**Hand-over after the customer visit: rotary pipe positioner with a lifting chuck**

The customer cuts pipe ends and openings on a plasma gantry. He needs a floor-standing headstock that grips one end of the pipe, sets its height and turns it under the torch.

**Work**
- Pipes are 100 to 1,500 mm across, up to 12 m and 12,000 kg. His roller supports carry most of that; the chuck must carry 2,500 kg.
- Grip pipes up to 500 mm directly. Larger ones use his own bolt-on jaws, with M16 screws at 38.1 mm pitch.
- The rollers put the pipe's axis 700 to 1,250 mm above the floor. The full change may take 2.5 minutes. The load must stay up without power.
- Turning is endless, at 5 rpm with 3,500 N m. Lost motion on reversal: at most 0.5 mm at the skin of a 1,500 mm pipe.
- Operators clamp by hand with a 22 mm square key, at up to 500 N m.

**Surroundings**
- 400 A of cutting current returns through the pipe. It must not pass through bearings or signal leads.
- Hot dross and fume come out of the pipe's end. Fume goes to a 250 mm hose at the rear.
- The host's cabinet holds the amplifiers and stop circuit, and supplies 400 V three-phase and 24 V.
- The floor takes M24 anchors.

**Limits**
- 2,000 mm wide, 1,500 mm deep and 2,100 mm high, without pipe or bolt-on jaws.
- 3,000 kg, for his crane.

**Business**
- Ten a year. Cost matters moderately: this is a mid-priced machine, and downtime annoys him more than price.
- We are a heavy plate and machining shop. Ten a year won't pay for dies or steel moulds, and a small crew does all the fitting.

The designer's answer:

**What the pipe asks of the machine**

The chuck's share is 2,500 kg × 9.81 = 24.5 kN. With about 13.5 kN for carriage and chuck, the lift carries 38 kN. The load hangs ahead of the guides, so it also tips the carriage. Turning needs 3,500 N m at 5 rpm, which is 1.8 kW. Dross, fume and 400 A all arrive at the same place, the pipe's end, so the centre of the machine must stay open.

**A portal with two screws**

A single column with one screw is cheaper. The screw can't stand in the middle, because the bore and fume duct are there. Set 700 mm to one side, it would twist the carriage with 38 kN × 0.7 m = 27 kN m. I therefore use a portal with a column each side and a screw in each.

The portal is 25 mm S355 plate with a window 770 mm wide. Columns, roof beam and most ribs are S235; the two ribs that take the upper stops are S355. The 20 mm base reaches 402 mm ahead of the portal and the jaws end at 315 mm, so a load at the jaws stays over the foot. The frame is welded from laser-cut plate and a few sawn sections, then stress relieved. Both rail seats are milled afterwards from one zero, because welding would pull them out of line.

The carriage runs on two size 35 roller rails, 1,120 mm apart, with four blocks. The payload acts 430 mm ahead of the screws, and the blocks are 734 mm apart in height: 24.5 × 430 / 734 / 2 = 7 kN on each block. The carriage is lighter and nearer, so it adds less. Each block is rated at 58 kN.

**Lifting, and staying up**

Hydraulic cylinders would need synchronising and a separate lock. Two Tr 50 × 8 screws on worm jacks, joined by shafts, keep level mechanically. Their lead angle is 3.2 degrees against a friction angle of about 9, so they lock themselves. The motor's spring brake is a second hold.

One 2.2 kW gearmotor drives both jacks through 6:1 and 6:1. The speed is 1,430 / 60 / 36 × 8 = 5.3 mm/s. From rest, 14.7 N m × 36 × 0.7² gives 259 N m at the screws, which lifts 53 kN at thread friction 0.15. In a jam the jacks could see 98 kN together, 49 each if they share it evenly, and each is rated at 50. A jam on one side would put most of it on one jack, so each jack's shaft needs a torque-limiting coupling, set a tenth under half the drive's torque from rest, with a switch that stops the lift when it slips. Each side then still lifts 53 / 2 × 0.9 = 24 kN, where 19 is needed, and after a slip the carriage must be levelled again. Until these couplings are fitted, protection from a jam on one side is missed. Between column wall and hub 65 mm of each shaft are free; which coupling fits there with its switch, and how the switch's lead reaches the junction box, has to be worked out.

Forked S355 arms carry the load from the bronze nuts through slots in the portal. Where an arm is only 60 mm deep, 80 mm from the screw, the jam gives 49 kN × 80 / 60,000 mm³ = 65 MPa. Under each working nut an unloaded safety nut follows, and a switch reports wear. Limit switches come first, then rubber buffers, then M20 stop bolts.

**Turning round an open bore**

Two spindle bearings round a 580 mm bore would need length where the duct must go. One four-point slewing ring, 672 × 840 × 56 mm with outside teeth, does the work in its own height. I sink it into the 50 mm carriage plate; bolted to the front, it would push the chuck 54 mm further out.

The pinion's centre is 483 mm from the axis. Above it, at full lift, it would stand 1,773 mm high, and the window ends at 1,718. It therefore goes below, where the gearhead passes the sill by 14 mm at the lowest overrun.

The servo gives 8 N m × 100 × 6 = 4,800 N m before losses. The amplifier limits the gearhead to 1,000 N m, or 6,000 at the chuck. The tooth force is then 6,000 / 0.414 / cos 20° = 15.4 kN, and the gearhead's shaft takes 25. The gearhead sits in an eccentric flange that moves the pinion 0.5 mm to take up tooth play.

The carriage is two flame-cut S355 plates, bolted and dowelled. As one weldment, its bearing seat and guide faces would have to survive welding or be milled in one large piece.

**One key, three jaws**

Four independent jaws mean four adjustments for every pipe. A scroll centres three jaws from one key. Each of three bevel pinions can turn it, 18:1, so one is always in reach.

The 1,000 mm body is a ductile iron sand casting, which needs only a pattern; its cup shape would waste most of a solid plate. The scroll is milled from plate sold at 450 HB, so no quench warps its spiral. Jaws are case-hardened 16MnCr5. They shut to 18 mm and open to 560 mm, and they carry M16 holes at 38.1 mm pitch.

**Keeping 400 A out of the bearing**

Endless turning rules out a cable to the chuck. A brass slip ring on the adapter and four 200 A brushes carry the current. A phenolic ring, tray and sleeves separate the adapter from the slewing ring. Its 36 M12 screws pull about 25 kN each. A steel clamp ring spreads this over 82,500 mm² of laminate: 11 MPa. Friction then holds 900 kN × 0.15 × 0.395 m = 53 kN m, far above the drive's 6. The brushes run high up, and the guard ring is open at the bottom so that their dust falls out.

**Fume and dross**

Behind the bore a ten-sided liner catches dross, which is raked out through the chuck. Fume passes through ports and a baffle window into a larger drum, then to the hood and its 250 mm spigot. Ten flat sides are folded on the brake, and the drum's upper sides lie parallel to the window's 18 degree point. Felt rings seal the slewing ring on both sides.

**Leads**

Fixed leads serve the lift motor and limit switches. Two standing energy chains behind the portal serve the carriage. The right one is divided between power and signals; the left one holds only the cutting current's lead. All but that lead end in a partitioned junction box low at the rear.

**Putting it together, and getting back in**

Levelling screws, buffers and rails go on the painted frame first. Gearmotor, shafts and jacks follow on loose, shimmed pads. The carriage is built up on its own with bearing, drive and duct, then craned in from the front. The shafts have no keys at their jack ends: the hubs there are clamped once both nuts bear on their arms, so the nuts share the load. The chuck goes on next, then leads and covers. With the carriage raised, the guards off and the hubs slid back, the gearmotor lifts out alone. Its brake leaves with it, so the carriage must first stand on two props, which come loose with the machine. Each is a 400 mm length of S235 tube, 50 mm across with a 5 mm wall. With the front covers off and the carriage at the top of its stroke, the props slip over the heads of the lower stop bolts, which keep their feet in place. The carriage is then lowered until it just rests on both, its axis at 1,057 mm. The same props serve when a nut is changed: its arm must then be wound up 181 mm to clear the carriage, and props over 455 mm would leave too little height for that. Even with a pipe in the chuck, 19 kN on 707 mm² is only 27 MPa. If the motor is dead, the pipe comes off, 24 V from the cabinet opens the brake, and a keyed ratchet on the free outer end of one jack's worm shaft winds both sides up together. That takes 259 × 13.5 / 53 / 6 / 0.7 = 16 N m, and a little more to drag the motor round. Screwed covers open the columns.

**Check against the brief**

- Payload 2,500 kg: to be tested with a proof load. Guides, arms and lift carry it by the sums above; slewing ring, scroll and jaws aren't worked out here, and must be before release.
- Direct grip to 500 mm: met, 18 to 560 mm. Pipes to 1,500 mm depend on the customer's jaws, which overhang the master jaws: to be tested. The largest pipe also needs its axis more than 750 + 20 = 770 mm above the base's underside to clear the base, and higher still to clear the anchors' nuts, or if its jaws reach past its skin.
- Axis 700 to 1,250 mm: met by the lift, 690 to 1,290 mm above the base's underside, in 113 s of the 150 allowed; the largest pipes can't use the lowest part. The base is levelled on screws and grouted: with more than 700 - 690 = 10 mm of grout the lowest axis is missed, so his floor must be measured first and, if need be, ground level.
- Holding without power: met, by thread and brake.
- 5 rpm and 3,500 N m: met at the drive. Grip is less certain. I estimate 60 to 85 kN in all from 500 N m on the key. At 60 kN and friction 0.2, a 500 mm pipe slips at 3,000 N m and a 100 mm pipe at 600. Small pipes therefore can't take the full torque: missed there. For large ones the jaws' serrations should raise the limit: to be tested. The operator must therefore enter the pipe's diameter and the torque put on the key, and the host must set the amplifier's limit to four fifths of the slipping torque. The model's supply notes still give only the fixed limit, so this has to be agreed for the host's control. With 500 N m on the key, four fifths of the slipping torque is 0.8 × 60,000 × 0.2 / 2 = 4,800 N m per metre of diameter, and with less on the key it falls in proportion. A 500 mm pipe gets 2,400 N m and a 100 mm pipe 480; 3,500 is reached only from 730 mm, so the miss extends to there. What the empty chuck takes to turn is measured before the first pipe and added, and the whole stays within 6,000. Without an entry, only that addition is allowed. Does the customer need more than this on pipes under 730 mm?
- Lost motion 0.5 mm: the gearhead's 3 arcmin, divided by 6, is 0.11 mm at the pipe's skin. The teeth are drawn with 0.4 mm of play, which adds 0.4 × 750 / 414 = 0.72 mm: missed until the eccentric flange is set. Its 0.5 mm takes up 2 × 0.5 × tan 20° = 0.36 mm of play, and the rest adds 0.07 mm. The ring's runout and the jaws' 0.1 mm of side play come on top: to be worked out with the ring maker's figures, then tested.
- Key 22 mm: met. At 500 N m the bevel teeth carry about 500 / 0.025 = 20 kN: to be tested, once their root and flank stresses are worked out. A turn moves the jaws only 1.1 mm, so a large change of diameter takes well over a hundred turns. That is the price of the high ratio.
- 400 A: met for the brushes, which are rated at 800 A together. The socket of the 95 mm² lead is rated at just 400 A, so the heating of both at his duty cycle is still to be worked out. Keeping the current out of the bearing is to be tested in service: dross could bridge the insulation, so the cabinet needs a current relay round its earth lead.
- 250 mm hose, 400 V and 24 V, M24 anchors: met, by a 250 mm spigot, 400 V motors with 24 V brakes and switches, and 26 mm holes.
- Hot dross: the liner catches it. Whether felts and jaw ways keep it out of bearing and scroll is to be tested by cutting.
- Size 2,000 × 1,500 × 2,100 mm: met, 1,770 × 1,312 × 1,861 mm. Fully open jaws at full lift reach 1,917 mm.
- Mass 3,000 kg: met by estimates of 2,350 to 2,600 kg, to be weighed.
- Ten a year without dies or steel moulds: met.
- Mid price: not costed, so not shown; bought units, casting and shop hours must be priced before release.

I haven't yet put the torque-limiting couplings into the model below. They hold up its release. The two loose props aren't drawn there either; they are sawn from tube to the sizes above.

design.py (build123d, millimetres) builds the pieces and their assembly, and ends with product, the parts list, where each made piece names the folder of its shop programs. Its other words: bodies: what moves as one, the first standing still; joins: how the copies of a body hold; joints: a tree, each at 0 in the pose drawn; stops: copies that meet at the end of a range; couples: gears, screws, belts and cables; cables: drawn only; order: each copy with the way it comes from, and how far; show: about six seconds of the product at work; comes_out: pulls right out; carries: the load of its use; yearly: how many are made in a year; spec: the ratings, loads, sizes and flows of such a product; turn: leaves its place by turning; drives: what moves each axis; tools: tool points with their payload; unit: two parts of one bought reducer or screw; tolerances: datums, sizes and fits that matter, by piece. Part 1 of 5:

FILE: design.py
"""Rotary pipe positioner: a three-jaw scroll chuck on a slewing ring, lifted by two screws in a gabled portal."""
import functools
import math

from build123d import *


def sin(degrees):
    return math.sin(math.radians(degrees))


def cos(degrees):
    return math.cos(math.radians(degrees))


def tan(degrees):
    return math.tan(math.radians(degrees))


def polar(radius, angle):
    return (radius * cos(angle), radius * sin(angle))


def circle_of(radius, count, first=0):
    return [polar(radius, first + k * 360 / count) for k in range(count)]


def corners(dx, dy, x=0, y=0):
    return [(x + i * dx, y + j * dy) for i in (-1, 1) for j in (-1, 1)]


def both(points):
    """Points on the right, and their mirror images."""
    return [(side * x, y) for x, y in points for side in (1, -1)]


# ISO metric threads: coarse pitch and clearance hole
PITCH = {5: 0.8, 6: 1, 8: 1.25, 10: 1.5, 12: 1.75, 16: 2, 20: 2.5}
CLEAR = {5: 5.5, 6: 6.6, 8: 9, 10: 11, 12: 13.5, 16: 17.5, 20: 22}
LEAD_IN = 1  # chamfer of bores, spigots and shaft ends
EDGE_BREAK = 0.5  # chamfer of cut edges that a hand meets; on sheet and plate it is ground before painting, and drawn square

# Outline. x right, y back from the portal's face, z up
HALF_WIDTH = 850
RIDGE = 1850
SLOPE = 18  # of the roof, the window's point and the columns' backs
COVER_Y = -150
BACK_FOOT = 868  # where the columns' backs meet the floor
SHEET = 3
SHEET_R = 3  # inside radius of all bends
FOLD = SHEET + SHEET_R
FLOOR_GAP = 2
FRAME_HALF = HALF_WIDTH - SHEET
PLATE = 10  # columns, ribs and roof beam


def roof(x, below=0):
    """Height of the roof at x, or of a plane so far below it."""
    return RIDGE - below / cos(SLOPE) - abs(x) * tan(SLOPE)


def back(z, inside=0):
    """y of a column's back at height z, or of a plane so far inside it."""
    return BACK_FOOT - inside / cos(SLOPE) - z * tan(SLOPE)


# Base plate
BASE_T = 20
FOOT_HALF, FOOT_Y, BASE_REAR = 625, -402, 910
LUG_X, LUG_Y, REAR_CHAMFER = 885, (740, 800), 50  # lugs for clamps at the rear corners
ANCHOR_D, ANCHOR_SLOT = 26, 55  # for M24 anchors
ANCHOR_SLOTS = both([(195, -375), (400, -375)])
ANCHOR_HOLES = both([(390, 870), (600, 680)])
LEVELLERS = both([(810, -100), (810, 330), (780, 690), (120, 870)])  # M20
DIP_HALF, DIP_Y = 200, (-185, -105, -30)  # opening under the carriage's tip
HATCH_HALF, HATCH_Y = 330, (300, 690)

# Portal, roof beam and columns
PORTAL_T = 25
WINDOW_HALF, WINDOW_TOP = 385, 1718
WINDOW_SILL = 100
BEAM_Y, BEAM_END, BEAM_R = (-25, 260), 846, 15
BATTEN_Y, BATTEN_W, BATTEN_SPAN = 230, 50, (60, 860)  # along the slope
WALL_X = 450
WALL_TOP = roof(WALL_X + PLATE, SHEET + PLATE)
COLUMN_X = HALF_WIDTH - FOLD - 1  # outer edge of ribs and backs
BACK_INSIDE = SHEET + PLATE
WALL_WINDOWS = ((610, 985), (1080, 1360))
SHAFT_HOLE_D, GROMMET_D, GROMMET_AT = 36, 32, (520, 150)
LOW_RIB_Z, TOP_RIB_Z, BEARING_RIB_T = 560, 1400, 20
TIE, TIE_WALL, TIE_Y = 80, 6, 780  # square tube
GUSSET_X, GUSSET_LEG, GUSSET_T, GUSSET_L, CAP_T = 550, 100, 10, 366, 6  # angle 100 x 100 x 10
GUSSET_H = (GUSSET_LEG + GUSSET_T) * sin(45)

# Covers
COVER_EDGE, LIP_X, LIP_ANGLE = 518, 552, 15
SEAM_GAP = 1
COVER_SCREW_Z, COVER_SCREW_S, COVER_SCREW_Y = 35, 830, -12
PANEL_FLANGE, PANEL_SCREW_X, CLINCH_D = 36, 828, 8.7  # for M6 clinch nuts
PANEL_SCREW_Z = [200 + k * 430 for k in range(4)]
ROOF_COVER_Y, APRON, APRON_LIP = (197, 356), 100, 20
ROOF_SCREW_S = [120 + k * 340 for k in range(3)]
STAY_Z, STAY_T, STAY_DEPTH, STAY_X = (450, 850, 1250), 8, 8, (556, 780)  # stays inside the front covers: tip, and inner edge of the leg
INNER_SEAM, INNER_Z, INNER_EDGE = 175, (300, 1640), 30
INNER_SCREW_Z = [1521 - k * 276 for k in range(5)]
INNER_SCREWS = [(back(z) - INNER_SEAM - INNER_EDGE, z) for z in INNER_SCREW_Z] + [(PORTAL_T + INNER_EDGE + 15, z) for z in INNER_SCREW_Z[::2]]

# Guides: size 35 roller rails
RAIL_X, RAIL_Z, RAIL_L, RAIL_W, RAIL_H, RAIL_PITCH = 560, 880, 1520, 34, 30, 40
RAIL_HOLES = [(0, (RAIL_PITCH - RAIL_L) / 2 + k * RAIL_PITCH) for k in range(RAIL_L // RAIL_PITCH)]
RAIL_SINK, RAIL_TAP = 12, 20
SEAT_W, SEAT_T, SEAT_SHOULDER = 70, 31, 4  # the shoulder is what is left of the bar's machining stock
BLOCK_W, BLOCK_L, BLOCK_H, BLOCK_HOLES, BLOCK_TAP = 70, 124, 55, 25, 12
WIPER_SCREWS = both([(26, 14), (20, 42)])

# Carriage; its sizes start from the turning axis
AXIS_Z = 690
STROKE, OVERRUN = 600, 3  # the controller stops at the stroke's ends, the limit switches trip 1 past them, the buffers stand 2 further on
LIFT = (-OVERRUN, STROKE + OVERRUN)
CARRIAGE_T, PAD_DEPTH, PAD_X = 50, 3, RAIL_X - BLOCK_W / 2 - 3
CARRIAGE_BACK = -SEAT_T - BLOCK_H + PAD_DEPTH
CARRIAGE_FRONT = CARRIAGE_BACK - CARRIAGE_T
CARRIAGE_R, SHOULDER, SKIRT, VEE_X, VEE_TIP = 512, 326, -548, 370, -674
CARRIAGE_HALF, EAR_X, EAR_TOP, LEG_X = 615, 770, -170, 665
BLOCK_Z = (-470, SHOULDER - BLOCK_L / 2)  # the upper blocks end level with the shoulders, nipples up
PAD_Z, PAD_R = (EAR_TOP + 10, BLOCK_Z[1] - BLOCK_L / 2), 10  # the faces for blocks and arms lie below and above these
RING_HOLE_R, PINION_ROOM, PINION_ROOM_DEPTH = 425, 82, 43
RECESS_R, RECESS_DEPTH = 502, 2  # machined behind the adapter
DRAIN_W, DRAIN_DEPTH, DRAIN_END = 10, 8, -640  # lets spent grease out of the pinion's room
LASHING_HOLES, LASHING_PROUD = both([(360, -446)]), 2  # M12; in service a screw closes each
JOINT_W = 2  # the seams that rise from the skirt's corners are V grooves in the one plate
FIXTURE_HOLES, FIXTURE_D = both([(570, 0)]), 10.2
GUARD_R, GUARD_T, GUARD_H = 509, 6, 25
GUARD_GAP, LINING_GAP = 6, 4  # degrees that the guard ring and its lining are open at the bottom, where brush dust falls out
BEARING_PLATE_R, BEARING_PLATE_T, LOBE_R, LAP_ROOM = 490, 32, 140, 3  # it is bolted into a machined pocket of the carriage plate
BEARING_SEAT, WELL_DEPTH = 7, 3  # for the slewing ring's fixed ring, and behind its turning one
BEARING_PLATE_BACK = CARRIAGE_BACK - PAD_DEPTH + BEARING_PLATE_T
LAP_R, LAP_TAP, LAP_DOWEL, LAP_DOWEL_IN = 458, 27, (12, 40), 20
LAP_BOLTS, LAP_DOWELS = circle_of(LAP_R, 12, 270)[1:], circle_of(LAP_R, 2, 15)  # M16; the drive takes the lowest place

# Fume path: ten-sided liner and drum, sized to the middle of their sides
SIDES = 10
LINER_R, LINER_Y, LINER_TURN = 306, (-125, -12), 108
LINER_LIP_BORE = 584  # a lip keeps dross in the liner, from where it is raked out through the chuck
PORT_W, PORT_H = 160, 34
WINDOW_FROM, WINDOW_RIM, WINDOW_TURN = 150, 20, 36  # in the baffle; with the ports it has 1.5 times the spigot's area
PLUG_HOLE_D, PLUG_HOLE_AT = 8, (80, 50)
DUCT_FLANGE_T, DUCT_ROOM, DUCT_SCREWS = 6, 6, circle_of(326, SIDES)  # M8
DRUM_R, DRUM_T, DRUM_END = 372, 4, 242
FLANGE_R, FLANGE_BORE, FLANGE_T, HOOD_FLANGE_T = 382, 690, 10, 5
HOOD_SCREWS = circle_of(366, SIDES, 180 / SIDES)  # 20 inside the drum's wall
HOOD_R, HOOD_L, HOOD_TURN, HOOD_BORE = 315, 345, 180 / SIDES, 600
SPIGOT_D, SPIGOT_L = 250, 80  # for a 250 mm extraction hose
HOOD_Y = DRUM_END + FLANGE_T + HOOD_FLANGE_T

# Slewing ring, of the catalogue size 20 0744, and its drive
MODULE, RING_TEETH, PINION_TEETH, BACKLASH = 6, 138, 23, 0.2
CENTRES = MODULE * (RING_TEETH + PINION_TEETH) / 2
SLEW_H, SLEW_RING_H, SLEW_BORE, RACE_R, BALL_D = 56, 44.5, 672, 372, 18
SLEW_PILOT = 2 * RACE_R - 3
INNER_BOLT_R, OUTER_BOLT_R = 705 / 2, 790 / 2
INNER_BOLTS, OUTER_BOLTS = circle_of(INNER_BOLT_R, 40, 4.5), circle_of(OUTER_BOLT_R, 36, 5)  # M12
SLEW_BACK = CARRIAGE_BACK - PAD_DEPTH + BEARING_SEAT
RACE_NIPPLES, ACCESS_D = (LINER_TURN, LINER_TURN + 180), 20  # a grease gun reaches them from the chuck's bore, through plugged holes in the liner
RACE_Y = SLEW_BACK - SLEW_H / 2
GEARHEAD_RATIO, GEARHEAD_D, GEARHEAD_L, GEARHEAD_PILOT, GEARHEAD_SHAFT = 100, 180, 215, 120, 55
GEARHEAD_BOLTS = circle_of(72.5, 8, 22.5)  # M10
PINION_SEAT, SHAFT_END, PINION_KEY_Z = 12, 93, 52  # from the gearhead's face
PINION_L, PINION_FACE, PINION_HUB, PINION_SHRINK, END_PLATE_D, END_PLATE_T = 90, 38, 90, 0.04, 68, 8
ECCENTRIC_D, ECCENTRIC_T, ECCENTRIC_FLAT, ECCENTRIC_SPIGOT, ECCENTRIC_SPIGOT_L, ECCENTRICITY = 260, 34, 89, 176, 15, 3
ECCENTRIC_R, ECCENTRIC_SWING, ECCENTRIC_ANGLES = 110, 10, range(180, 361, 36)
SPOT_FACE_D, SPOT_FACE = ECCENTRIC_D + 4, 2
SERVO_W, SERVO_PILOT, SERVO_SHAFT, SERVO_L, SERVO_FLANGE = 130, 110, 22, 190, 12
SERVO_BOLTS = circle_of(72.5, 4, 45)  # M8
BRAKE_L, ENCODER_L, SERVO_SOCKET_X = 50, 45, 85
HOME_R, HOME_ANGLE = 392, -36
EARTH_ANGLE = -45
CARRIAGE_EARTH, FRAME_EARTH = polar(440, EARTH_ANGLE), (-120, 0)  # M6
GEAR_NIPPLES = [polar(414, a) for a in (36, 144, 216)]

# Return of the cutting current: the chuck is insulated from the slewing ring, and the brushes run high up, outside the gear's seal
BRUSH_R, BRUSH_ANGLES, BRUSH_THREAD = 462, (139, 131, 109, 101), 36
BRUSHES = [polar(BRUSH_R, a) for a in BRUSH_ANGLES]
SLIP_RING_R, SLIP_RING_T, SLIP_SCREWS, SLIP_TAP = (444, 496), 4, circle_of(488, 12, 15), 10  # M5
BRUSH_FREE, SHIELD_T, SHIELD_HOLE, SHIELD_PLAY = 7, RECESS_DEPTH, 32, 0.5  # only the brushes reach through the shield that faces the slip ring
LINING_T, LINING_LIP, LINING_LIP_Z = 3, 6, 19  # rubber inside the guard ring; its lip is pressed 1 by the adapter's rim
INSULATOR_R, INSULATOR_T, COLLAR_T, COLLAR_H = 440, 6, 5, 3
TRACK_R, INSULATOR_RELIEF = 335, 3  # inside the track's edge the bore's seal runs; the relief clears the fixed ring's screws
INSULATOR_HUB, INSULATOR_HUB_H = 640, 11  # it makes the last 20 of the chuck's bore
FELT_R, BORE_FELT_R, FELT_T = (427, 439), (294, 306), 5  # squeezed to 4
CLAMP_W, CLAMP_T, TRAY_T, TRAY_H, TRAY_PLAY, TRAY_Z = 36, 10, 3, 15, 0.5, 11
BUSH_D, BUSH_HOLE, BUSH_L = 15, 15.5, INSULATOR_T + TRAY_Z + TRAY_T - 0.5
CLAMP_R, TRAY_INSIDE, TRAY_R, TRAY_ROOM = [(OUTER_BOLT_R - CLAMP_W / 2 - more, OUTER_BOLT_R + CLAMP_W / 2 + more) for more in (0, TRAY_PLAY, TRAY_PLAY + TRAY_T, 2 * TRAY_PLAY + TRAY_T)]

# Chuck; depths start from its face
CHUCK_D, CHUCK_BORE, CHUCK_T, CHUCK_EDGE = 1000, 580, 143, 3
CHUCK_TURN = 4.6
JAW_ANGLES, KEY_ANGLES = (90, 210, 330), (30, 150, 270)
RIM_SCREWS, RIM_SINK = circle_of(475, 6), (33, 23)  # M20
HUB_SCREWS, HUB_SINK = circle_of(306, 6), (20, 14)  # M12
OILERS, OILER_D, OILER_L, OIL_WAY = circle_of(390, 3, 60) + circle_of(329, 3, 53.5), 14, 13, 5
HUB_END = 70
HUB_D, CAVITY_D, CAVITY_FLOOR = 640, 904, 45.8
ADAPTER_T, ADAPTER_D, SPIGOT_H, HUB_ROOM = 21, 996, 10, INSULATOR_HUB_H + 0.5
HEAD_ROOM_R, HEAD_ROOM_FLOOR = (378, 412), 120  # the chuck's back keeps 8 from the heads of the adapter's screws, which are earthed
CHUCK_DOWEL_AT, CHUCK_DOWEL, CHUCK_DOWEL_IN = polar(305, KEY_ANGLES[0]), (12, 40), 20  # it clocks the chuck's back
FIT, SPIGOT_PLAY = 0.06, 0.25  # play of bearing pilots and journals, and of milled spigots
REAR_END = CHUCK_T - SPIGOT_H - 0.5
PULLER_HOLES = circle_of(430, 3, 90)  # M12
CHUCK_Y = SLEW_BACK - SLEW_H - INSULATOR_T - ADAPTER_T - CHUCK_T

# Master jaws, with tongue and groove for top jaws
JAW_R = 140
JAW_L, JAW_W, JAW_TOP, NOSE_BEVEL = 323, 55, 10, 12
JAW_NOSE = (NOSE_BEVEL / tan(60), NOSE_BEVEL)
JAW_HOLES, JAW_THREAD, JAW_TAP = [21 + k * 38.1 for k in range(8)], 16, 25
CROSS_GROOVE, LONG_GROOVE = (19, 8), (13, 6)
GUIDE_W, GUIDE = 35, (16, 30)  # between the ribs; their depths
JAW_BOTTOM, TOOTH_END, SLOT_FLOOR, JAW_PLAY, FIRST_TOOTH = 45.5, 54.5, 55.5, 0.1, 60
SERRATIONS, SERRATION_PITCH, SERRATION_W, SERRATION_DEPTH = 7, 4, 2.5, 1.5  # in the noses, along the pipe
JAW_TAIL, TAIL_TOP = 24, 31  # under the guide ribs the toothed foot runs on, so that each jaw has a tooth between two turns of the spiral when shut
JAW_SHUT = ((JAW_W - JAW_PLAY) / 2 - NOSE_BEVEL) / tan(60)  # the three noses close on each other's bevels, which take the key's whole torque
JAW_TRAVEL = (JAW_SHUT - JAW_R, 280 - JAW_R)

# Scroll and bevel pinions
SPIRAL_PITCH, SPIRAL_START, SPIRAL_TURNS, SPIRAL_RIB, JAW_TOOTH = 20, 326, 5.75, 9.8, 9.9
SCROLL_D, SCROLL_FACE, SCROLL_FLOOR, SCROLL_BACK, SCROLL_PLAY = 900, 46, 55, 82, 0.2
BEVEL_MODULE, BEVEL_TEETH, CROWN_TEETH, BEVEL_PRESSURE, BEVEL_FACE, BEVEL_PLAY = 5, 10, 180, 30, 30, 0.25
CROWN_R = BEVEL_MODULE * CROWN_TEETH / 2
BEVEL_R = BEVEL_MODULE * BEVEL_TEETH / 2
BEVEL_TIP, BEVEL_ROOT = BEVEL_R + 0.85 * BEVEL_MODULE, BEVEL_R - 1.14 * BEVEL_MODULE
CROWN_ROOT = BEVEL_R + (math.pi * BEVEL_MODULE / 2 + BEVEL_PLAY) / 2 / tan(BEVEL_PRESSURE)  # from the pinion's axis
CROWN_TOP, RELIEF_R, RELIEF_FLOOR = 80, 402, 67
KEY_DEPTH, KEY_HEAD, KEY_HEAD_Z, KEY_NECK, KEY_PILOT, KEY_PILOT_L, KEY_PLAY = 100, 60, (12, 48), 36, 20, 28, 0.1
KEY_SQUARE, KEY_SOCKET = 22, 24  # for a 22 mm chuck key
KEY_MOUTH = 1.5  # countersink of the pinions' bores; the rim's curve leaves 0.6 of it at their sides
KEY_GROOVE_D, KEY_GROOVE_Z, KEY_GROOVE_W, PIN_D, PIN_L = 48, 27, 10.3, 10, 60
KEY_PINS = [polar(math.hypot(CROWN_R + KEY_GROOVE_Z, (KEY_GROOVE_D + PIN_D) / 2 + 0.2), a + math.degrees(math.atan2((KEY_GROOVE_D + PIN_D) / 2 + 0.2, CROWN_R + KEY_GROOVE_Z))) for a in KEY_ANGLES]
NOTCH_R, NOTCH_W = 416, 68


def spiral(angle):
    """Radius of the middle of the scroll's rib."""
    return SPIRAL_START + SPIRAL_PITCH * angle / 360


SCROLL_OIL_HOLES = [polar(spiral(a + 720) + SPIRAL_PITCH / 2, a) for a in range(0, 360, 60)]

# Lift drive
SCREW_X, SCREW_Y = 700, 115
SCREW_D, LEAD, FLANK, THREAD_PLAY = 50, 8, 15, 0.15  # Tr 50 x 8, ISO 2904
SCREW_CORE, NUT_BORE, NUT_ROOT = SCREW_D - LEAD - 1, SCREW_D - LEAD, SCREW_D + 1
NUT_SINK = 5  # both mouths of each nut are countersunk at 45 degrees past the thread's root, so that its first turn starts blunt
SCREW_THREAD, SCREW_NECK, SCREW_TOP, SCREW_TAP = (24, 776), 40, 920, 22  # from the shoulder on the jack; M10 in its top for a lifting eye
SCREW_COLLAR = 8  # of the bar's full size; it stands on 960 mm2 of the jack's bronze wheel: 55 MPa with the rated load and the M16's pull
FOOT_JOURNAL, FOOT_PLAY, FOOT_JOURNAL_L, TOP_JOURNAL, TOP_PLAY, SCREW_KEY_Z = 35, 0.03, 62, 30, 0.02, -31
RETAINER_D, RETAINER_T, RETAINER_STEP, FOOT_TAP = 48, 10, 1, 33  # an M16 at 100 N m, 33 kN, draws the collar onto the jack's wheel, which then takes thrust both ways
JACK_PAD, JACK_PAD_Y, PAD_STOCK = (210, 220, 22), 30, 3  # the three pads are loose; shims set each level, and the screws plumb
SHIM_W, SHIM_T, SHIM_SLOT = 50, 2, 13
PAD_BOTTOM = BASE_T + SHIM_T
JACK_BOLTS, JACK_FOOT_T = corners(80, 85, y=JACK_PAD_Y), 18  # M12
JACK_H, JACK_TOP, WORM_H, WORM_CENTRES, WORM_RATIO, WORM_END = 124, 132, 62, 63, 6, 120
JACK_Z = PAD_BOTTOM + JACK_PAD[2]
SCREW_Z = JACK_Z + JACK_TOP
SHAFT_D, KEY_FROM_END = 25, 18
SHAFT_Y, SHAFT_Z = SCREW_Y + WORM_CENTRES, JACK_Z + WORM_H
MOTOR_X, MOTOR_PAD, MOTOR_RATIO, GEARBOX_HALF, STUB_END = -270, (170, 150, 12), 6, 54, 96  # the coupling guards straddle the pad with 5 of room a side
MOTOR_BOLTS, GEARBOX_FOOT, GEARBOX_FOOT_T = corners(62, 50), (150, 140), 12  # M10
GEARBOX_H = SHAFT_Z - PAD_BOTTOM - MOTOR_PAD[2]
# Jaw couplings of size 28. At the jacks the shafts have no key: their hubs are clamped once each nut bears on its arm, so the nuts share the load
COUPLING_D, COUPLING_L, COUPLING_GAP, COUPLING_SCREW = 65, 35, 20, (9, 22)
SHAFT_ENDS = {"long": (MOTOR_X + STUB_END + COUPLING_GAP, SCREW_X - WORM_END - COUPLING_GAP), "short": (MOTOR_X - STUB_END - COUPLING_GAP, WORM_END + COUPLING_GAP - SCREW_X)}  # at the gearbox, at the jack
COVER_L, COVER_W, COVER_H, COVER_FOOT = 125, 166, 126, 25  # guards over the gearbox's couplings
COVER_X = [MOTOR_X + side * (GEARBOX_HALF + 1 + COVER_L / 2) for side in (1, -1)]
COVER_HOLES = [(side * 40, -COVER_W / 2 - 14) for side in (-1, 1)]  # M6
SLEEVE_D, POST_T, POST_X = 40, 6, COVER_X[0] + COVER_L / 2  # guard tube over the cross shaft
MOTOR_FACE, MOTOR_L, COWL_L, MOTOR_BOX = 95, 260, 130, (80, 150)
MOTOR_D, MOTOR_FLANGE, MOTOR_SHAFT, MOTOR_RPM, ROTOR_D, BRAKE_DISC = 196, 160, 28, 1430, 98, 115  # IEC 100L, flange B14
NUT_D, NUT_L, NUT_FLANGE, NUT_FLANGE_T, SAFETY_L, SAFETY_FLANGE_T = 80, 95, 120, 25, 44, 10
SAFETY_Z = SCREW_Z + 2.5 * LEAD
NUT_Z = SAFETY_Z + 6 * LEAD
NUT_BOLTS, NUT_PINS, NUT_PIN_D, NUT_PIN_L, NUT_PIN_IN = corners(40, 30), circle_of(33, 2, 90), 8, 40, 18
NIPPLE_TURN, NUT_NIPPLE_Z, SAFETY_NIPPLE_Z = 50, 50, 16
WEAR_AT, TRIP_L, WEAR_GAP = (0, 50), 60, 5.5  # a worn nut sinks toward the safety nut's trip screw; at 1.5 its switch blocks the lift
TRIP_Z = SAFETY_Z + SAFETY_L - SAFETY_FLANGE_T - 2 + TRIP_L
ARM_W, ARM_ROOT, ARM_T, ARM_STEP, ARM_TAPER, ARM_END, FORK_W = 100, 160, 60, 2, -80, 55, 56  # along y from the screw
ARM_Z, ARM_FACE = NUT_Z + NUT_L, CARRIAGE_BACK - PAD_DEPTH - SCREW_Y
ARM_BOLTS = corners(28, 52, y=ARM_ROOT / 2)  # M16
ARM_SLOT_W, ARM_SLOT_ROOM = ARM_W + 16, 30
BUFFER_D, BUFFER_H, BUFFER_STUD, STOP_H = 40, 30, 20, 25  # beside each buffer an M20 stop bolt, 5 lower, takes the drive's whole force
LOW_BUFFER, LOW_STOP = [((LEG_X + EAR_X) / 2 + side * 24, CARRIAGE_BACK - (CARRIAGE_T + PAD_DEPTH) / 2) for side in (1, -1)]
TOP_BUFFER, TOP_STOP = [(SCREW_X + side * 30, SCREW_Y - 57) for side in (1, -1)]
LEG_END = BASE_T + BUFFER_H - LIFT[0] - AXIS_Z
BEARING_RIB_Z = ARM_Z + ARM_T + LIFT[1] + BUFFER_H
TOP_BOLTS, TOP_FLANGE_T, TOP_FLOAT = 117, 14, 4  # UCFL206; it finds its own height on the journal, so that the jack alone takes the thrust
TOP_JOURNAL_Z = BEARING_RIB_Z + BEARING_RIB_T - TOP_FLOAT - SCREW_Z
KEYS = {"shaft": (8, 7, 32, 4), "screw": (10, 8, 50, 5), "pinion": (16, 10, 70, 6), "servo": (6, 6, 40, 3.5)}  # DIN 6885 A: width, height, length, depth in the shaft

# Electrics
SWITCH_L, SWITCH_GAP = 55, 2  # inductive, M12 x 1
LIMIT_Z = (ARM_Z - 1, ARM_Z + ARM_T + STROKE + 1)  # slots set them by 8 each way
BRACKET_X, BRACKET_W, BRACKET_FOOT, BRACKET_LEG, LIMIT_OUT, BRACKET_HOLE = 622, 50, 45, 50, 30, (28, 13)
CHAIN_X, CHAIN_W, CHAIN_WALL, CHAIN_LINK, CHAIN_TAB, CHAIN_HOLE = 414, 44, 4, 40, 40, 14
CHAIN_FIXED, CHAIN_MOVING = 930, 630
CHAIN_DIVIDER, POWER_LANE, SIGNAL_LANE = -4, 7.5, -11.5  # across the right chain; the left one holds only the cutting current's lead
CHAIN_BRACKET_T, CHAIN_COMB = 6, 20
BOX_X, BOX, BOX_WALL, BOX_LID_T = 150, (400, 160, 120), 3, 3
BOX_Z, BOX_BOLT, BOX_FOOT_T, LID_BOLTS = BASE_T + TIE, 215, 4, corners(BOX[0] / 2 - 10, BOX[1] / 2 - 10)
ENTRY_Z = 40
LEADS = {"lift power": 12, "frame earth": 5, "carriage earth": 5, "servo power": 13, "lift encoder": 7, "servo encoder": 8, "home": 5, "right nut": 5, "left nut": 5, "low limit": 5, "top limit": 5}
GLANDS, PARTITION_X = dict(zip(LEADS, (-168, -133, -107, -70, -8, 30, 66, 92, 118, 144, 170))), -40  # power lies left of the partition
ENCODERS = ("lift encoder", "servo encoder")  # their leads run unbroken to sockets of their own
SOCKETS = {"lift power": -150, "servo power": -85, **{name: GLANDS[name] for name in ENCODERS}, "switches": 118}
WAYS, WAY_W, TERMINALS_X, HAT_BOLT, BOSS_H = 18, 6, (-118, 118), 62, 11
TERMINALS = (WAYS * WAY_W, 44, 50)
WORK_D, WORK_PLATE = 18, (60, 80, 6)  # the cutting current's lead, and the plate for its socket
HAT_W, HAT_H, HAT_FOOT, HAT_T = 35, 7.5, 27, 1  # top-hat rail, IEC 60715
GASKET_T, GASKET_SQUEEZED = 2, 1.6

# Rubber-lined P-clips, DIN 3016, hold the leads on the carriage. The places are those of their M5 screws
CLIP_W, CLIP_WALL, CLIP_LEGS, CLIP_ASIDE, CLIP_END, CLIP_TAP = 12, 2.3, 1.8, 8, 6, 10
LEAD_D, BUNDLE_D = LEADS["right nut"], 11  # the bundle is three such leads
BAR_L, BAR_W, BAR_Y, BAR_CLIPS = 170, 30, 110, both([(70, 0)])  # bars on the drum's lower sides lift the leads over its flanges
BAR_ANGLE, BAR_ASIDE, WORK_BAR_ASIDE = -36, 45, 30
HOOD_CLIP_R, HOOD_CLIP_ANGLES = 335, (-54, -90, -126)
WORK_CLIP_R, WORK_CLIP_ANGLES = 443, (190, 165)
PLATE_CLIP_R, PLATE_CLIP_ANGLE = 450, -50
CARRIAGE_CLIPS = [(RAIL_X - 60, -358, 0), (RAIL_X + 60, -358, PAD_DEPTH)]  # either side of the rail
ARM_CLIP_Y = (-105, 10)  # under the arm in the portal's slot, and on its outer side beside the nut
HOOD_CLIPS = [polar(HOOD_CLIP_R, a) for a in HOOD_CLIP_ANGLES]
PLATE_CLIPS = both([polar(PLATE_CLIP_R, PLATE_CLIP_ANGLE)]) + [polar(WORK_CLIP_R, a) for a in WORK_CLIP_ANGLES]

UP = (Align.CENTER, Align.CENTER, Align.MIN)
DOWN = (Align.CENTER, Align.CENTER, Align.MAX)
CUT = Mode.SUBTRACT


# Features


def rod(d, z0, z1, mode=Mode.ADD):
    with Locations((0, 0, z0)):
        Cylinder(d / 2, z1 - z0, align=UP, mode=mode)


def block(w, h, z0, z1, mode=Mode.ADD):
    with Locations((0, 0, z0)):
        Box(w, h, z1 - z0, align=UP, mode=mode)


def turned(*profile, mode=Mode.ADD):
    """Revolves a profile of (radius, z) about Z."""
    with BuildSketch(Plane.XZ, mode=Mode.PRIVATE) as section:
        Polygon(*profile, align=None)
    revolve(Plane.XZ.from_local_coords(section.sketch_local), Axis.Z, mode=mode)


def ring_groove(radii, z0, z1):
    turned((radii[0], z0), (radii[1], z0), (radii[1], z1), (radii[0], z1), mode=CUT)


def drilled(d, depth):
    """A blind hole down from each location, with the drill's point."""
    rod(d, -depth, 0, CUT)
    with Locations((0, 0, -depth)):
        Cone(0, d / 2, d / 2 / tan(59), align=DOWN, mode=CUT)


def tap_drill(d, pitch=None):
    return round(d - (pitch or PITCH[d]) + 0.001, 1) if d != 12 or pitch else 10.2


def tapped(d, depth):
    """A blind thread down from each location, drilled three pitches deeper."""
    drilled(tap_drill(d), depth + 3 * PITCH[d])
    rod(d, -depth, 0, CUT)


def on(z, points):
    return Locations([(x, y, z) for x, y in points])


def under(z, points):
    return Locations([Pos(x, y, z) * Rot(180, 0, 0) for x, y in points])


def holes(d, points):
    """Holes in a sketch."""
    with Locations(points):
        Circle(d / 2, mode=CUT)


def gabled(right_half):
    """A symmetric outline from its right half, listed from the bottom up."""
    return [*right_half, *[(-x, y) for x, y in right_half[::-1] if x]]


def fold(plane, start, end, angle, outline):
    """Bends a sheet that lies on plane up along its edge from start to end, the sheet on the right hand.
    outline is the leg, along that edge and out from the bend. Gives the leg's plane."""
    a, b = plane.from_local_coords(start), plane.from_local_coords(end)
    edge = Plane(a, x_dir=b - a, z_dir=plane.z_dir)
    hinge = Axis(a + plane.z_dir * FOLD, edge.x_dir)
    section = Plane(a, x_dir=edge.x_dir, z_dir=-edge.y_dir) * Face(Wire.make_polygon([(0, 0), ((b - a).length, 0), ((b - a).length, SHEET), (0, SHEET)]))
    revolve(section, hinge, angle)
    leg = Plane(edge.location * Pos(0, 0, FOLD) * Rot(angle, 0, 0) * Pos(0, 0, -FOLD))
    extrude(leg * Face(Wire.make_polygon(outline)), SHEET, dir=leg.z_dir)
    return leg


def strip(length, width):
    return [(0, 0), (length, 0), (length, width), (0, width)]


def keyseat(key, d, at):
    """Cuts a key's seat into a shaft of diameter d; at: the shaft's axis along its x, the seat toward its z."""
    width, _, length, depth = KEYS[key]
    with BuildSketch(mode=Mode.PRIVATE) as seat:
        SlotOverall(length, width)
    extrude(at * Pos(0, 0, d / 2 - depth) * seat.sketch_local, depth + 1, mode=CUT)


def keyway_top(key, d):
    return d / 2 + KEYS[key][1] - KEYS[key][3] + 0.3


def keyway(key, d, z0, z1):
    """Cuts a keyway toward +x along a bore on Z."""
    with Locations((keyway_top(key, d) / 2, 0)):
        block(keyway_top(key, d), KEYS[key][0], z0, z1, CUT)


def along_z(z):
    """For a keyseat toward +x in a shaft on Z."""
    return Pos(0, 0, z) * Rot(0, 90, 0)


def involute(pressure, pitch_r, radius):
    """Angle by which a flank at this radius has turned on from the pitch circle."""
    at = math.acos(min(1, pitch_r * cos(pressure) / radius))
    return math.degrees(math.tan(at) - at - tan(pressure)) + pressure


def spur_outline(teeth, backlash):
    """A hobbed spur gear of 20 degrees with a tooth on +x."""
    pitch_r, corner = MODULE * teeth / 2, 0.2 * MODULE
    flank, land = [], (math.pi * MODULE / 2 + backlash) / 2 - 1.25 * MODULE * tan(20) - corner * tan(35)
    for lean in (0, 20, 40, 55, 64, 70):  # the root's fillet, as the hob's corner leaves it
        depth = 1.25 * MODULE - corner * (1 - cos(lean))
        x, y = pitch_r - depth, depth * tan(lean)
        flank.append((math.hypot(x, y), 180 / teeth - math.degrees(math.atan2(y, x) - (y - land - corner * sin(lean)) / pitch_r)))
    start, tip = flank[-1][0], pitch_r + MODULE
    flank += [(r, 90 / teeth - math.degrees(backlash / 2 / pitch_r) - involute(20, pitch_r, r)) for r in (start + (tip - start) * k / 5 for k in range(1, 6))]
    (root, foot), land = flank[0], flank[-1][1]
    with BuildLine(mode=Mode.PRIVATE) as tooth:
        for side in (-1, 1):
            Spline([polar(r, side * a) for r, a in flank])
        ThreePointArc(polar(tip, -land), (tip, 0), polar(tip, land))
        ThreePointArc(polar(root, foot), polar(root, 180 / teeth), polar(root, 360 / teeth - foot))
    return Face(Wire([edge.rotate(Axis.Z, k * 360 / teeth) for k in range(teeth) for edge in tooth.edges()]))


def groove_half(radius, inside=False):
    """Half the width of the trapezoidal thread's groove, in the screw or inside a nut."""
    return (LEAD / 2 + THREAD_PLAY) / 2 + (radius - (SCREW_D - LEAD / 2) / 2) * tan(FLANK) * (-1 if inside else 1)


def trapezoidal_thread(z0, z1, inside=False):
    """Cuts the right-hand Tr 50 x 8 groove, which passes +x at every whole lead."""
    radii = (NUT_BORE / 2 - 0.5, NUT_ROOT / 2) if inside else (SCREW_CORE / 2, SCREW_D / 2 + 0.5)
    with BuildPart(mode=Mode.PRIVATE) as turn:
        with BuildSketch(Plane.XZ):
            Polygon(*[(r, -groove_half(r, inside)) for r in radii], *[(r, groove_half(r, inside)) for r in radii[::-1]], align=None)
        sweep(path=Helix(LEAD, LEAD, sum(radii) / 2), is_frenet=True)
    with Locations([(0, 0, k * LEAD) for k in range(math.floor(z0 / LEAD) - 1, math.ceil(z1 / LEAD) + 1)]):
        add(turn.part, mode=CUT)



JACK_SCREWS = [(side * SCREW_X + x, SCREW_Y + y) for side in (1, -1) for x, y in JACK_BOLTS]
GEARBOX_SCREWS = [(MOTOR_X + x, SHAFT_Y + y) for x, y in MOTOR_BOLTS]
GUARD_SCREWS = [(middle + x, SHAFT_Y + y) for middle in COVER_X for x, y in COVER_HOLES]


def make_base_plate():
    front = COVER_Y + SHEET + 1
    with BuildPart() as plate:
        with BuildSketch() as outline:
            Polygon(*gabled([(FOOT_HALF, FOOT_Y), (FOOT_HALF, front), (FRAME_HALF, front), (FRAME_HALF, LUG_Y[0]), (LUG_X, LUG_Y[0]), (LUG_X, LUG_Y[1]), (FRAME_HALF, LUG_Y[1]),
                             (FRAME_HALF, BASE_REAR - REAR_CHAMFER), (FRAME_HALF - REAR_CHAMFER, BASE_REAR)]), align=None)
            fillet(outline.vertices().filter_by(lambda v: abs(v.X) > FRAME_HALF or abs(v.X) > FOOT_HALF and v.Y < 0 or v.Y < front), 4)
            Polygon(*gabled([(0, DIP_Y[0]), (DIP_HALF, DIP_Y[1]), (DIP_HALF, DIP_Y[2])]), align=None, mode=CUT)
            with Locations((0, sum(HATCH_Y) / 2)):
                RectangleRounded(2 * HATCH_HALF, HATCH_Y[1] - HATCH_Y[0], 40, mode=CUT)
            with Locations(ANCHOR_SLOTS):
                SlotOverall(ANCHOR_SLOT, ANCHOR_D, mode=CUT)
            holes(ANCHOR_D, ANCHOR_HOLES)
            holes(20, LEVELLERS + both([LOW_STOP]))
            holes(12, JACK_SCREWS)
            holes(10, GEARBOX_SCREWS)
            holes(8, both([LOW_BUFFER]))
            holes(6, GUARD_SCREWS)
        extrude(amount=BASE_T)
    return plate.part


PANEL_FRONT_SCREWS = both([(PANEL_SCREW_X, z) for z in PANEL_SCREW_Z])
BRACKET_SCREWS = [(BRACKET_X - BRACKET_HOLE[0], z + side * BRACKET_HOLE[1]) for z in LIMIT_Z for side in (-1, 1)]
CHAIN_SCREWS = both([(CHAIN_X + side * CHAIN_HOLE, CHAIN_FIXED - CHAIN_TAB / 2) for side in (-1, 1)])
PORTAL_TAP = 14


def make_portal_plate():
    """x and height as in the machine; z = 0 is its back."""
    below = SHEET + PLATE
    with BuildPart() as plate:
        with BuildSketch() as outline:
            Polygon(*gabled([(FRAME_HALF, BASE_T), (FRAME_HALF, roof(FRAME_HALF, below)), (0, roof(0, below))]), align=None)
            fillet(outline.vertices().sort_by(Axis.Y)[-1], BEAM_R)
            Polygon(*gabled([(WINDOW_HALF, WINDOW_SILL), (WINDOW_HALF, WINDOW_TOP - WINDOW_HALF * tan(SLOPE)), (0, WINDOW_TOP)]), align=None, mode=CUT)
            with Locations(both([(SCREW_X, (ARM_Z + BEARING_RIB_Z) / 2)])):  # slots for the lift arms
                RectangleRounded(ARM_SLOT_W, BEARING_RIB_Z - ARM_Z + 2 * ARM_SLOT_ROOM, 8, mode=CUT)
            holes(CLEAR[6], PANEL_FRONT_SCREWS)
        extrude(amount=PORTAL_T)
        with under(0, BRACKET_SCREWS + CHAIN_SCREWS):
            tapped(6, PORTAL_TAP)
        with Locations([Pos(side * FRAME_HALF, COVER_SCREW_Z, PORTAL_T / 2) * Rot(0, side * 90, 0) for side in (1, -1)]):
            tapped(6, PORTAL_TAP)
    return plate.part


def slope_plane(below):
    """The left slope of the roof: x down from the ridge, y back, z inward."""
    return Plane((0, 0, roof(0, below)), x_dir=(-cos(SLOPE), 0, -sin(SLOPE)), z_dir=(sin(SLOPE), 0, -cos(SLOPE)))


BEAM_S = BEAM_END / cos(SLOPE)
BEAM_HOLE_S = COVER_SCREW_S - SHEET * tan(SLOPE)


def make_roof_beam():
    """Its origin is the point of its ridge."""
    end, drop = Vector(polar(BEAM_S, -SLOPE)), Vector(polar(PLATE, -90 - SLOPE))
    with BuildPart() as beam:
        with BuildSketch(Plane.XZ.offset(-BEAM_Y[1])) as section:
            Polygon(*gabled([(0, -PLATE / cos(SLOPE)), tuple(end + drop)[:2], tuple(end)[:2], (0, 0)]), align=None)
            fillet(section.vertices().sort_by(Axis.Y)[-1], BEAM_R + PLATE)
            fillet(section.vertices().filter_by(lambda v: abs(v.X) < 0.1), BEAM_R)
        extrude(amount=BEAM_Y[1] - BEAM_Y[0])
        with Locations([Rot(0, side * SLOPE, 0) * Pos(side * BEAM_HOLE_S, COVER_SCREW_Y) for side in (1, -1)]):
            Hole(3, PLATE)
    return beam.part


def make_roof_batten():
    with BuildPart() as batten:
        with BuildSketch():
            Rectangle(BATTEN_SPAN[1] - BATTEN_SPAN[0], BATTEN_W)
            holes(6, [(s - sum(BATTEN_SPAN) / 2, 0) for s in ROOF_SCREW_S])
        extrude(amount=PLATE)
    return batten.part


def make_column_wall():
    """Its x is the machine's y, its y the height."""
    with BuildPart() as wall:
        with BuildSketch():
            Polygon((PORTAL_T, BASE_T), (back(BASE_T, BACK_INSIDE), BASE_T), (back(WALL_TOP, BACK_INSIDE), WALL_TOP), (PORTAL_T, WALL_TOP), align=None)
            for low, high in WALL_WINDOWS:
                with BuildSketch(mode=CUT) as window:
                    Polygon((100, low), (back(low) - INNER_SEAM - 60, low), (back(high) - INNER_SEAM - 60, high), (100, high), align=None)
                    fillet(window.vertices(), 20)
            holes(SHAFT_HOLE_D, [(SHAFT_Y, SHAFT_Z)])
            holes(GROMMET_D, [GROMMET_AT])
            holes(6, INNER_SCREWS)
        extrude(amount=PLATE)
    return wall.part


BACK_PLANE = Plane((0, back(BASE_T, BACK_INSIDE), BASE_T), x_dir=(-1, 0, 0), z_dir=(0, cos(SLOPE), sin(SLOPE)))  # the left column's, inside
BACK_SCREWS = [(PANEL_SCREW_X, (z - BASE_T) / cos(SLOPE)) for z in PANEL_SCREW_Z]


def make_column_back():
    """x from the machine's middle, y up the slope."""
    with BuildPart() as plate:
        with BuildSketch():
            Polygon((WALL_X, 0), (COLUMN_X, 0), *[(x, (roof(x, SHEET) - BASE_T) / cos(SLOPE)) for x in (COLUMN_X, WALL_X)], align=None)
            holes(6, BACK_SCREWS)
        extrude(amount=PLATE)
    return plate.part


def rib_outline(top):
    rear = back(top, BACK_INSIDE)
    return [(WALL_X + PLATE, PORTAL_T), (COLUMN_X - 40, PORTAL_T), (COLUMN_X, PORTAL_T + 40), (COLUMN_X, rear), (WALL_X + PLATE, rear)]


RIB_CABLE_AT = (540, 110)


def make_low_rib():
    with BuildPart() as rib:
        with BuildSketch():
            Polygon(*rib_outline(LOW_RIB_Z + PLATE), align=None)
            with Locations((COLUMN_X, 0)):  # the arm and its nuts pass here
                RectangleRounded(2 * (COLUMN_X - SCREW_X + NUT_FLANGE / 2 + 12), 2 * (SCREW_Y + NUT_FLANGE / 2 + 40), 25, mode=CUT)
            holes(GROMMET_D, [RIB_CABLE_AT])
        extrude(amount=PLATE)
    return rib.part


TOP_BEARING_SCREWS = [(SCREW_X, SCREW_Y + side * TOP_BOLTS / 2) for side in (-1, 1)]


def make_bearing_rib():
    with BuildPart() as rib:
        with BuildSketch():
            Polygon(*rib_outline(BEARING_RIB_Z + BEARING_RIB_T), align=None)
            with Locations((COLUMN_X, SCREW_Y)):  # the screw comes in from the side
                SlotCenterToCenter(2 * (COLUMN_X - SCREW_X), FORK_W, mode=CUT)
            holes(12, TOP_BEARING_SCREWS)
            holes(8, [TOP_BUFFER])
            holes(20, [TOP_STOP])
        extrude(amount=BEARING_RIB_T)
    return rib.part


def make_top_rib():
    with BuildPart() as rib:
        with BuildSketch():
            Polygon(*rib_outline(TOP_RIB_Z + PLATE), align=None)
            with Locations((SCREW_X, SCREW_Y + 20)):
                RectangleRounded(110, 170, 30, mode=CUT)  # a hand and a spanner reach the top bearing
        extrude(amount=PLATE)
    return rib.part


BOX_SCREWS = [(BOX_X + side * BOX_BOLT, 0) for side in (-1, 1)]


def make_base_tie():
    with BuildPart() as tube:
        with BuildSketch(Plane.YZ):
            RectangleRounded(TIE, TIE, 2 * TIE_WALL)
            RectangleRounded(TIE - 2 * TIE_WALL, TIE - 2 * TIE_WALL, TIE_WALL, mode=CUT)
        extrude(amount=WALL_X, both=True)
        with on(TIE / 2, BOX_SCREWS + [FRAME_EARTH]):
            Hole(3, 2 * TIE_WALL)
    return tube.part


def make_rail_seat():
    with BuildPart() as seat:
        block(SEAT_W, RAIL_L, 0, SEAT_T + SEAT_SHOULDER)
        with Locations((RAIL_W / 2 - SEAT_W / 2, 0)):  # leaves the rail's reference shoulder
            block(SEAT_W, RAIL_L, SEAT_T, SEAT_T + SEAT_SHOULDER, CUT)
        with on(SEAT_T, RAIL_HOLES):
            tapped(8, RAIL_TAP)
    return seat.part


def make_jack_pad():
    with BuildPart() as pad:
        with BuildSketch():
            with Locations((0, JACK_PAD_Y)):
                RectangleRounded(*JACK_PAD[:2], 10)
            holes(CLEAR[12], JACK_BOLTS)
        extrude(amount=JACK_PAD[2])
    return pad.part


def make_motor_pad():
    with BuildPart() as pad:
        with BuildSketch():
            RectangleRounded(*MOTOR_PAD[:2], 10)
            holes(CLEAR[10], MOTOR_BOLTS)
        extrude(amount=MOTOR_PAD[2])
    return pad.part


SLEEVE_L = WALL_X - POST_X


def make_long_shaft_guard():
    with BuildPart() as tube:
        with BuildSketch():
            Circle(SLEEVE_D / 2)
            Circle(SHAFT_HOLE_D / 2, mode=CUT)
        extrude(amount=SLEEVE_L)
    return tube.part


def make_guard_post():
    """Its origin lies on the cross shaft. It closes the end of the right coupling guard."""
    with BuildPart() as post:
        with BuildSketch() as outline:
            with Locations((0, BASE_T - SHAFT_Z)):
                Rectangle(COVER_W, COVER_H, align=(Align.CENTER, Align.MIN))
            fillet(outline.vertices().group_by(Axis.Y)[-1], FOLD)
            Circle(SLEEVE_D / 2, mode=CUT)
        extrude(amount=POST_T)
    return post.part


def make_socket_plate():
    with BuildPart() as plate:
        with BuildSketch() as outline:
            Rectangle(*WORK_PLATE[:2], align=(Align.CENTER, Align.MIN))
            fillet(outline.vertices().group_by(Axis.Y)[-1], 10)
            holes(SOCKET_THREAD, [(0, ENTRY_Z)])
        extrude(amount=WORK_PLATE[2])
    return plate.part


GUSSET_MITRE = math.degrees(math.atan(tan(SLOPE) * sin(45)))


def make_foot_gusset():
    """An angle along x with its corner on the axis; its end leans back."""
    with BuildPart() as gusset:
        with BuildSketch(Plane.YZ):
            Polygon((0, 0), (GUSSET_LEG, 0), (GUSSET_LEG, GUSSET_T), (GUSSET_T, GUSSET_T), (GUSSET_T, GUSSET_LEG), (0, GUSSET_LEG), align=None)
        extrude(amount=GUSSET_L + GUSSET_LEG)
        split(bisect_by=Plane((GUSSET_L, 0, 0), z_dir=(-1, tan(GUSSET_MITRE), tan(GUSSET_MITRE))))
    return gusset.part


def make_gusset_cap():
    with BuildPart() as cap:
        with BuildSketch() as outline:
            Polygon(*gabled([(GUSSET_H - 3, 0), (0, (GUSSET_H - 3) / cos(SLOPE))]), align=None)
            fillet(outline.vertices(), 1)
        extrude(amount=CAP_T)
    return cap.part


# Covers: the left one of each pair is drawn, outside down, and the right one is its mirror image


def other_hand(part):
    with BuildPart() as piece:
        add(part)
        mirror(about=Plane.YZ, mode=Mode.REPLACE)
    return piece.part


@functools.cache
def make_left_front_cover():
    side, depth = HALF_WIDTH - FOLD, PORTAL_T - SEAM_GAP - COVER_Y - FOLD
    notch = GUSSET_X + BASE_T + GUSSET_H + 3  # x + height along the gusset's slope
    top = lambda x: (x, roof(x, FOLD))
    foot, lip = FOOT_HALF + 3, (LIP_X - COVER_EDGE) / cos(LIP_ANGLE) - 1
    lip_low, lip_top = (LIP_X, notch - LIP_X), (LIP_X, roof(LIP_X))
    relief = LIP_X + 8
    with BuildPart() as cover:
        with BuildSketch():
            Polygon((foot, FLOOR_GAP), (side, FLOOR_GAP), top(side), top(relief), (relief, roof(relief, FOLD + 3)), (relief - 4, roof(relief - 4, FOLD + 3)), (relief - 4, roof(relief - 4)), lip_top, lip_low, (foot, notch - foot), align=None)
        extrude(amount=SHEET)
        height = lip_top[1] - lip_low[1]
        fold(Plane.XY, lip_low, lip_top, LIP_ANGLE, [(0, 0), (height, 0), (height + lip * tan(SLOPE), lip), (lip, lip)])
        height = roof(side, FOLD) - 1 - FLOOR_GAP
        fold(Plane.XY, (side, FLOOR_GAP + height), (side, FLOOR_GAP), 90, strip(height, depth))
        fold(Plane.XY, top(relief), top(side - 1), 90, strip((side - 1 - relief) / cos(SLOPE), depth))
        with Locations(Pos(HALF_WIDTH, COVER_SCREW_Z, PORTAL_T / 2 - COVER_Y) * Rot(0, 90, 0)):
            Hole(CLEAR[6] / 2, FOLD)
        with Locations(Pos(0, RIDGE) * Rot(0, 0, -SLOPE) * Pos(COVER_SCREW_S, 0, COVER_SCREW_Y - COVER_Y) * Rot(90, 0, 0)):
            Hole(CLEAR[6] / 2, FOLD)
    return cover.part


def make_right_front_cover():
    return other_hand(make_left_front_cover())

@functools.cache
def make_left_side_panel():
    """Its x is the machine's y, its y the height."""
    front, low, high = PORTAL_T + FOLD, BASE_T + 12, roof(HALF_WIDTH)
    step = roof(HALF_WIDTH, -PLATE + SHEET) - 1  # it rises under the roof cover
    rear = lambda z: (back(z, FOLD), z)
    with BuildPart() as panel:
        with BuildSketch():
            Polygon((PORTAL_T, FLOOR_GAP), (back(FLOOR_GAP), FLOOR_GAP), (back(low - 4), low - 4), (back(low - 4, FOLD + 3), low - 4), (back(low, FOLD + 3), low), rear(low), rear(step), (ROOF_COVER_Y[0], step), (ROOF_COVER_Y[0], high), (front, high), (front, low), (front + 3, low), (front + 3, low - 4), (PORTAL_T, low - 4), align=None)
            with Locations((sum(LUG_Y) / 2, 0)):
                Rectangle(LUG_Y[1] - LUG_Y[0] + 2 * FLOOR_GAP, 2 * (BASE_T + FLOOR_GAP), mode=CUT)
        extrude(amount=SHEET)
        length = roof(HALF_WIDTH, SHEET + PLATE) - 4 - low
        fold(Plane.XY, (front, low), (front, low + length), 90, strip(length, PANEL_FLANGE - FOLD))
        fold(Plane.XY, rear(high - 4), rear(low), 90, strip((high - 4 - low) / cos(SLOPE), PANEL_FLANGE - FOLD))
        inward = HALF_WIDTH - PANEL_SCREW_X
        with Locations([Pos(PORTAL_T, z, inward) * Rot(0, 90, 0) for z in PANEL_SCREW_Z]):
            Hole(CLINCH_D / 2, FOLD)
        with Locations([Pos(back(z, BACK_INSIDE), z, inward) * Rot(0, 0, SLOPE) * Rot(0, 90, 0) for z in PANEL_SCREW_Z]):
            Hole(CLEAR[6] / 2, BACK_INSIDE + 1)
    return panel.part


def make_right_side_panel():
    return other_hand(make_left_side_panel())


ROOF_COVER_SHIFT = SHEET * tan(SLOPE)  # along the slope, against the battens


@functools.cache
def make_left_roof_cover():
    """x down the slope from the ridge, y as in the machine."""
    rear, ridge, apron_end, lip_end = ROOF_COVER_Y[1] - FOLD, 4, 775, 490
    leg, lean = APRON - 2 * FOLD, tan(SLOPE)
    with BuildPart() as cover:
        with BuildSketch():
            Polygon((1.5, ROOF_COVER_Y[0]), (HALF_WIDTH / cos(SLOPE), ROOF_COVER_Y[0]), (HALF_WIDTH / cos(SLOPE), rear), (1.5, rear), align=None)
            holes(CLEAR[6], [(s + ROOF_COVER_SHIFT, BATTEN_Y) for s in ROOF_SCREW_S])
        extrude(amount=SHEET)
        length = apron_end - ridge  # the apron tapers where the column's back comes under it
        apron = fold(Plane.XY, (ridge, rear), (apron_end, rear), 90, [(0, 0), (length, 0), (length, 20), (length - (leg - 20) / lean, leg), (leg * lean, leg)])
        fold(apron, (leg * lean + FOLD, leg), (lip_end, leg), 90, strip(lip_end - leg * lean - FOLD, APRON_LIP - FOLD))
    return cover.part


def make_right_roof_cover():
    return other_hand(make_left_roof_cover())


def make_inner_panel():
    with BuildPart() as panel:
        with BuildSketch() as outline:
            Polygon(*[(PORTAL_T + 12, z) for z in INNER_Z[::-1]], *[(back(z) - INNER_SEAM, z) for z in INNER_Z], align=None)
            fillet(outline.vertices(), 3)
            holes(CLEAR[6], INNER_SCREWS)
        extrude(amount=SHEET)
    return panel.part


def make_cover_stay():
    """x as in the machine, y back from the inside of the cover. Its leg bears on the portal, and its arm holds the cover's lip off the carriage."""
    (tip, leg), reach = STAY_X, -COVER_Y - SHEET
    with BuildPart() as stay:
        with BuildSketch() as outline:
            Polygon((tip, 0), (FRAME_HALF - FOLD, 0), (FRAME_HALF, FOLD), (FRAME_HALF, reach), (leg, reach), (leg, STAY_DEPTH), (tip, STAY_DEPTH), align=None)
            fillet(outline.vertices().sort_by_distance((leg, STAY_DEPTH))[0], 8)
        extrude(amount=STAY_T)
    return stay.part


def make_coupling_guard():
    """x along the shaft; z = 0 is the underside of its foot."""
    half, side = COVER_L / 2, COVER_H - 2 * FOLD
    with BuildPart() as guard:
        with BuildSketch():
            with Locations((0, -COVER_W / 2 - SHEET_R)):
                Rectangle(COVER_L, COVER_FOOT - SHEET_R, align=(Align.CENTER, Align.MAX))
            holes(CLEAR[6], COVER_HOLES)
        extrude(amount=SHEET)
        front = fold(Plane.XY, (-half, -COVER_W / 2 - SHEET_R), (half, -COVER_W / 2 - SHEET_R), 90, strip(COVER_L, side))
        top = fold(Plane(front.location * Pos(COVER_L, 0, SHEET) * Rot(0, 180, 0)), (0, side), (COVER_L, side), 90, strip(COVER_L, COVER_W - 2 * FOLD))
        fold(top, (0, COVER_W - 2 * FOLD), (COVER_L, COVER_W - 2 * FOLD), 90, strip(COVER_L, COVER_H - FOLD))
    return guard.part


# Carriage: two plates, each machined by itself. They are then bolted together, clocked true, and both dowel holes are drilled and reamed through the pair,
# which is marked, parted for painting, and stays a pair. Origins lie on the turning axis, z toward the chuck

BLOCKS = both([(RAIL_X, z) for z in BLOCK_Z])
BLOCK_SCREWS = [p for x, z in BLOCKS for p in corners(BLOCK_HOLES, BLOCK_HOLES, x, z)]
ARM_SCREWS = both([(SCREW_X + x, ARM_Z - AXIS_Z + z) for x, z in ARM_BOLTS])
JOINT_TOP = -math.sqrt(GUARD_R ** 2 - VEE_X ** 2)  # under the guard ring
BLOCK_SINK, ARM_SINK, BRUSH_HOLE = (15, 8), (26, 18), 37


def lap_outline(room=0):
    """The bearing plate, with its lobe for the drive."""
    with BuildSketch(mode=Mode.PRIVATE) as outline:
        Circle(BEARING_PLATE_R + room)
        with Locations((0, -CENTRES)):
            Circle(LOBE_R + room)
    return outline.sketch_local


def make_carriage_plate():
    with BuildPart() as plate:
        with BuildSketch() as outline:
            Polygon(*gabled([(0, VEE_TIP), (VEE_X, SKIRT), (LEG_X, SKIRT), (LEG_X, LEG_END), (EAR_X, LEG_END), (EAR_X, EAR_TOP), (CARRIAGE_HALF, EAR_TOP), (CARRIAGE_HALF, SHOULDER)]), align=None)
            fillet(outline.vertices().filter_by(lambda v: abs(v.X) > PAD_X), 12)
            Circle(CARRIAGE_R)
            Circle(RING_HOLE_R, mode=CUT)
            holes(CLEAR[8], BLOCK_SCREWS)
            holes(CLEAR[16], ARM_SCREWS)
            holes(12, LASHING_HOLES)
            holes(FIXTURE_D, FIXTURE_HOLES)
            holes(BRUSH_HOLE, BRUSHES)
        extrude(amount=CARRIAGE_T)
        with BuildSketch():  # one machined plane for blocks, arms and bearing plate
            with Locations(both([(PAD_X + CARRIAGE_R / 2, z + way * CARRIAGE_R) for z, way in zip(PAD_Z, (-1, 1))])):
                RectangleRounded(CARRIAGE_R, 2 * CARRIAGE_R, PAD_R)
            add(lap_outline(LAP_ROOM))
        extrude(amount=PAD_DEPTH, mode=CUT)
        rod(2 * RECESS_R, CARRIAGE_T - RECESS_DEPTH, CARRIAGE_T, CUT)
        with BuildSketch(Plane.XZ.offset(-JOINT_TOP)):
            with Locations(both([(VEE_X, CARRIAGE_T)])):
                RegularPolygon(JOINT_W / 2, 4)
        extrude(amount=JOINT_TOP - VEE_TIP, mode=CUT)
        with Locations((0, -CENTRES)):
            rod(2 * PINION_ROOM, 0, PINION_ROOM_DEPTH, CUT)
        with BuildSketch():
            with Locations((0, -CENTRES)):
                SlotCenterToCenter(-2 * (DRAIN_END + CENTRES), DRAIN_W, rotation=90)
                Rectangle(DRAIN_W, CENTRES, align=(Align.CENTER, Align.MIN), mode=CUT)
        extrude(amount=DRAIN_DEPTH, mode=CUT)
        for points, (d, depth) in ((BLOCK_SCREWS, BLOCK_SINK), (ARM_SCREWS, ARM_SINK)):
            with Locations(points):
                rod(d, CARRIAGE_T - depth, CARRIAGE_T, CUT)
        with under(PAD_DEPTH, LAP_BOLTS):
            tapped(16, LAP_TAP)
        with under(PAD_DEPTH, LAP_DOWELS):
            drilled(LAP_DOWEL[0], LAP_DOWEL_IN + 2)
        for x, y, z in CARRIAGE_CLIPS:
            with under(z, both([(x, y)])):
                tapped(5, CLIP_TAP)
    return plate.part
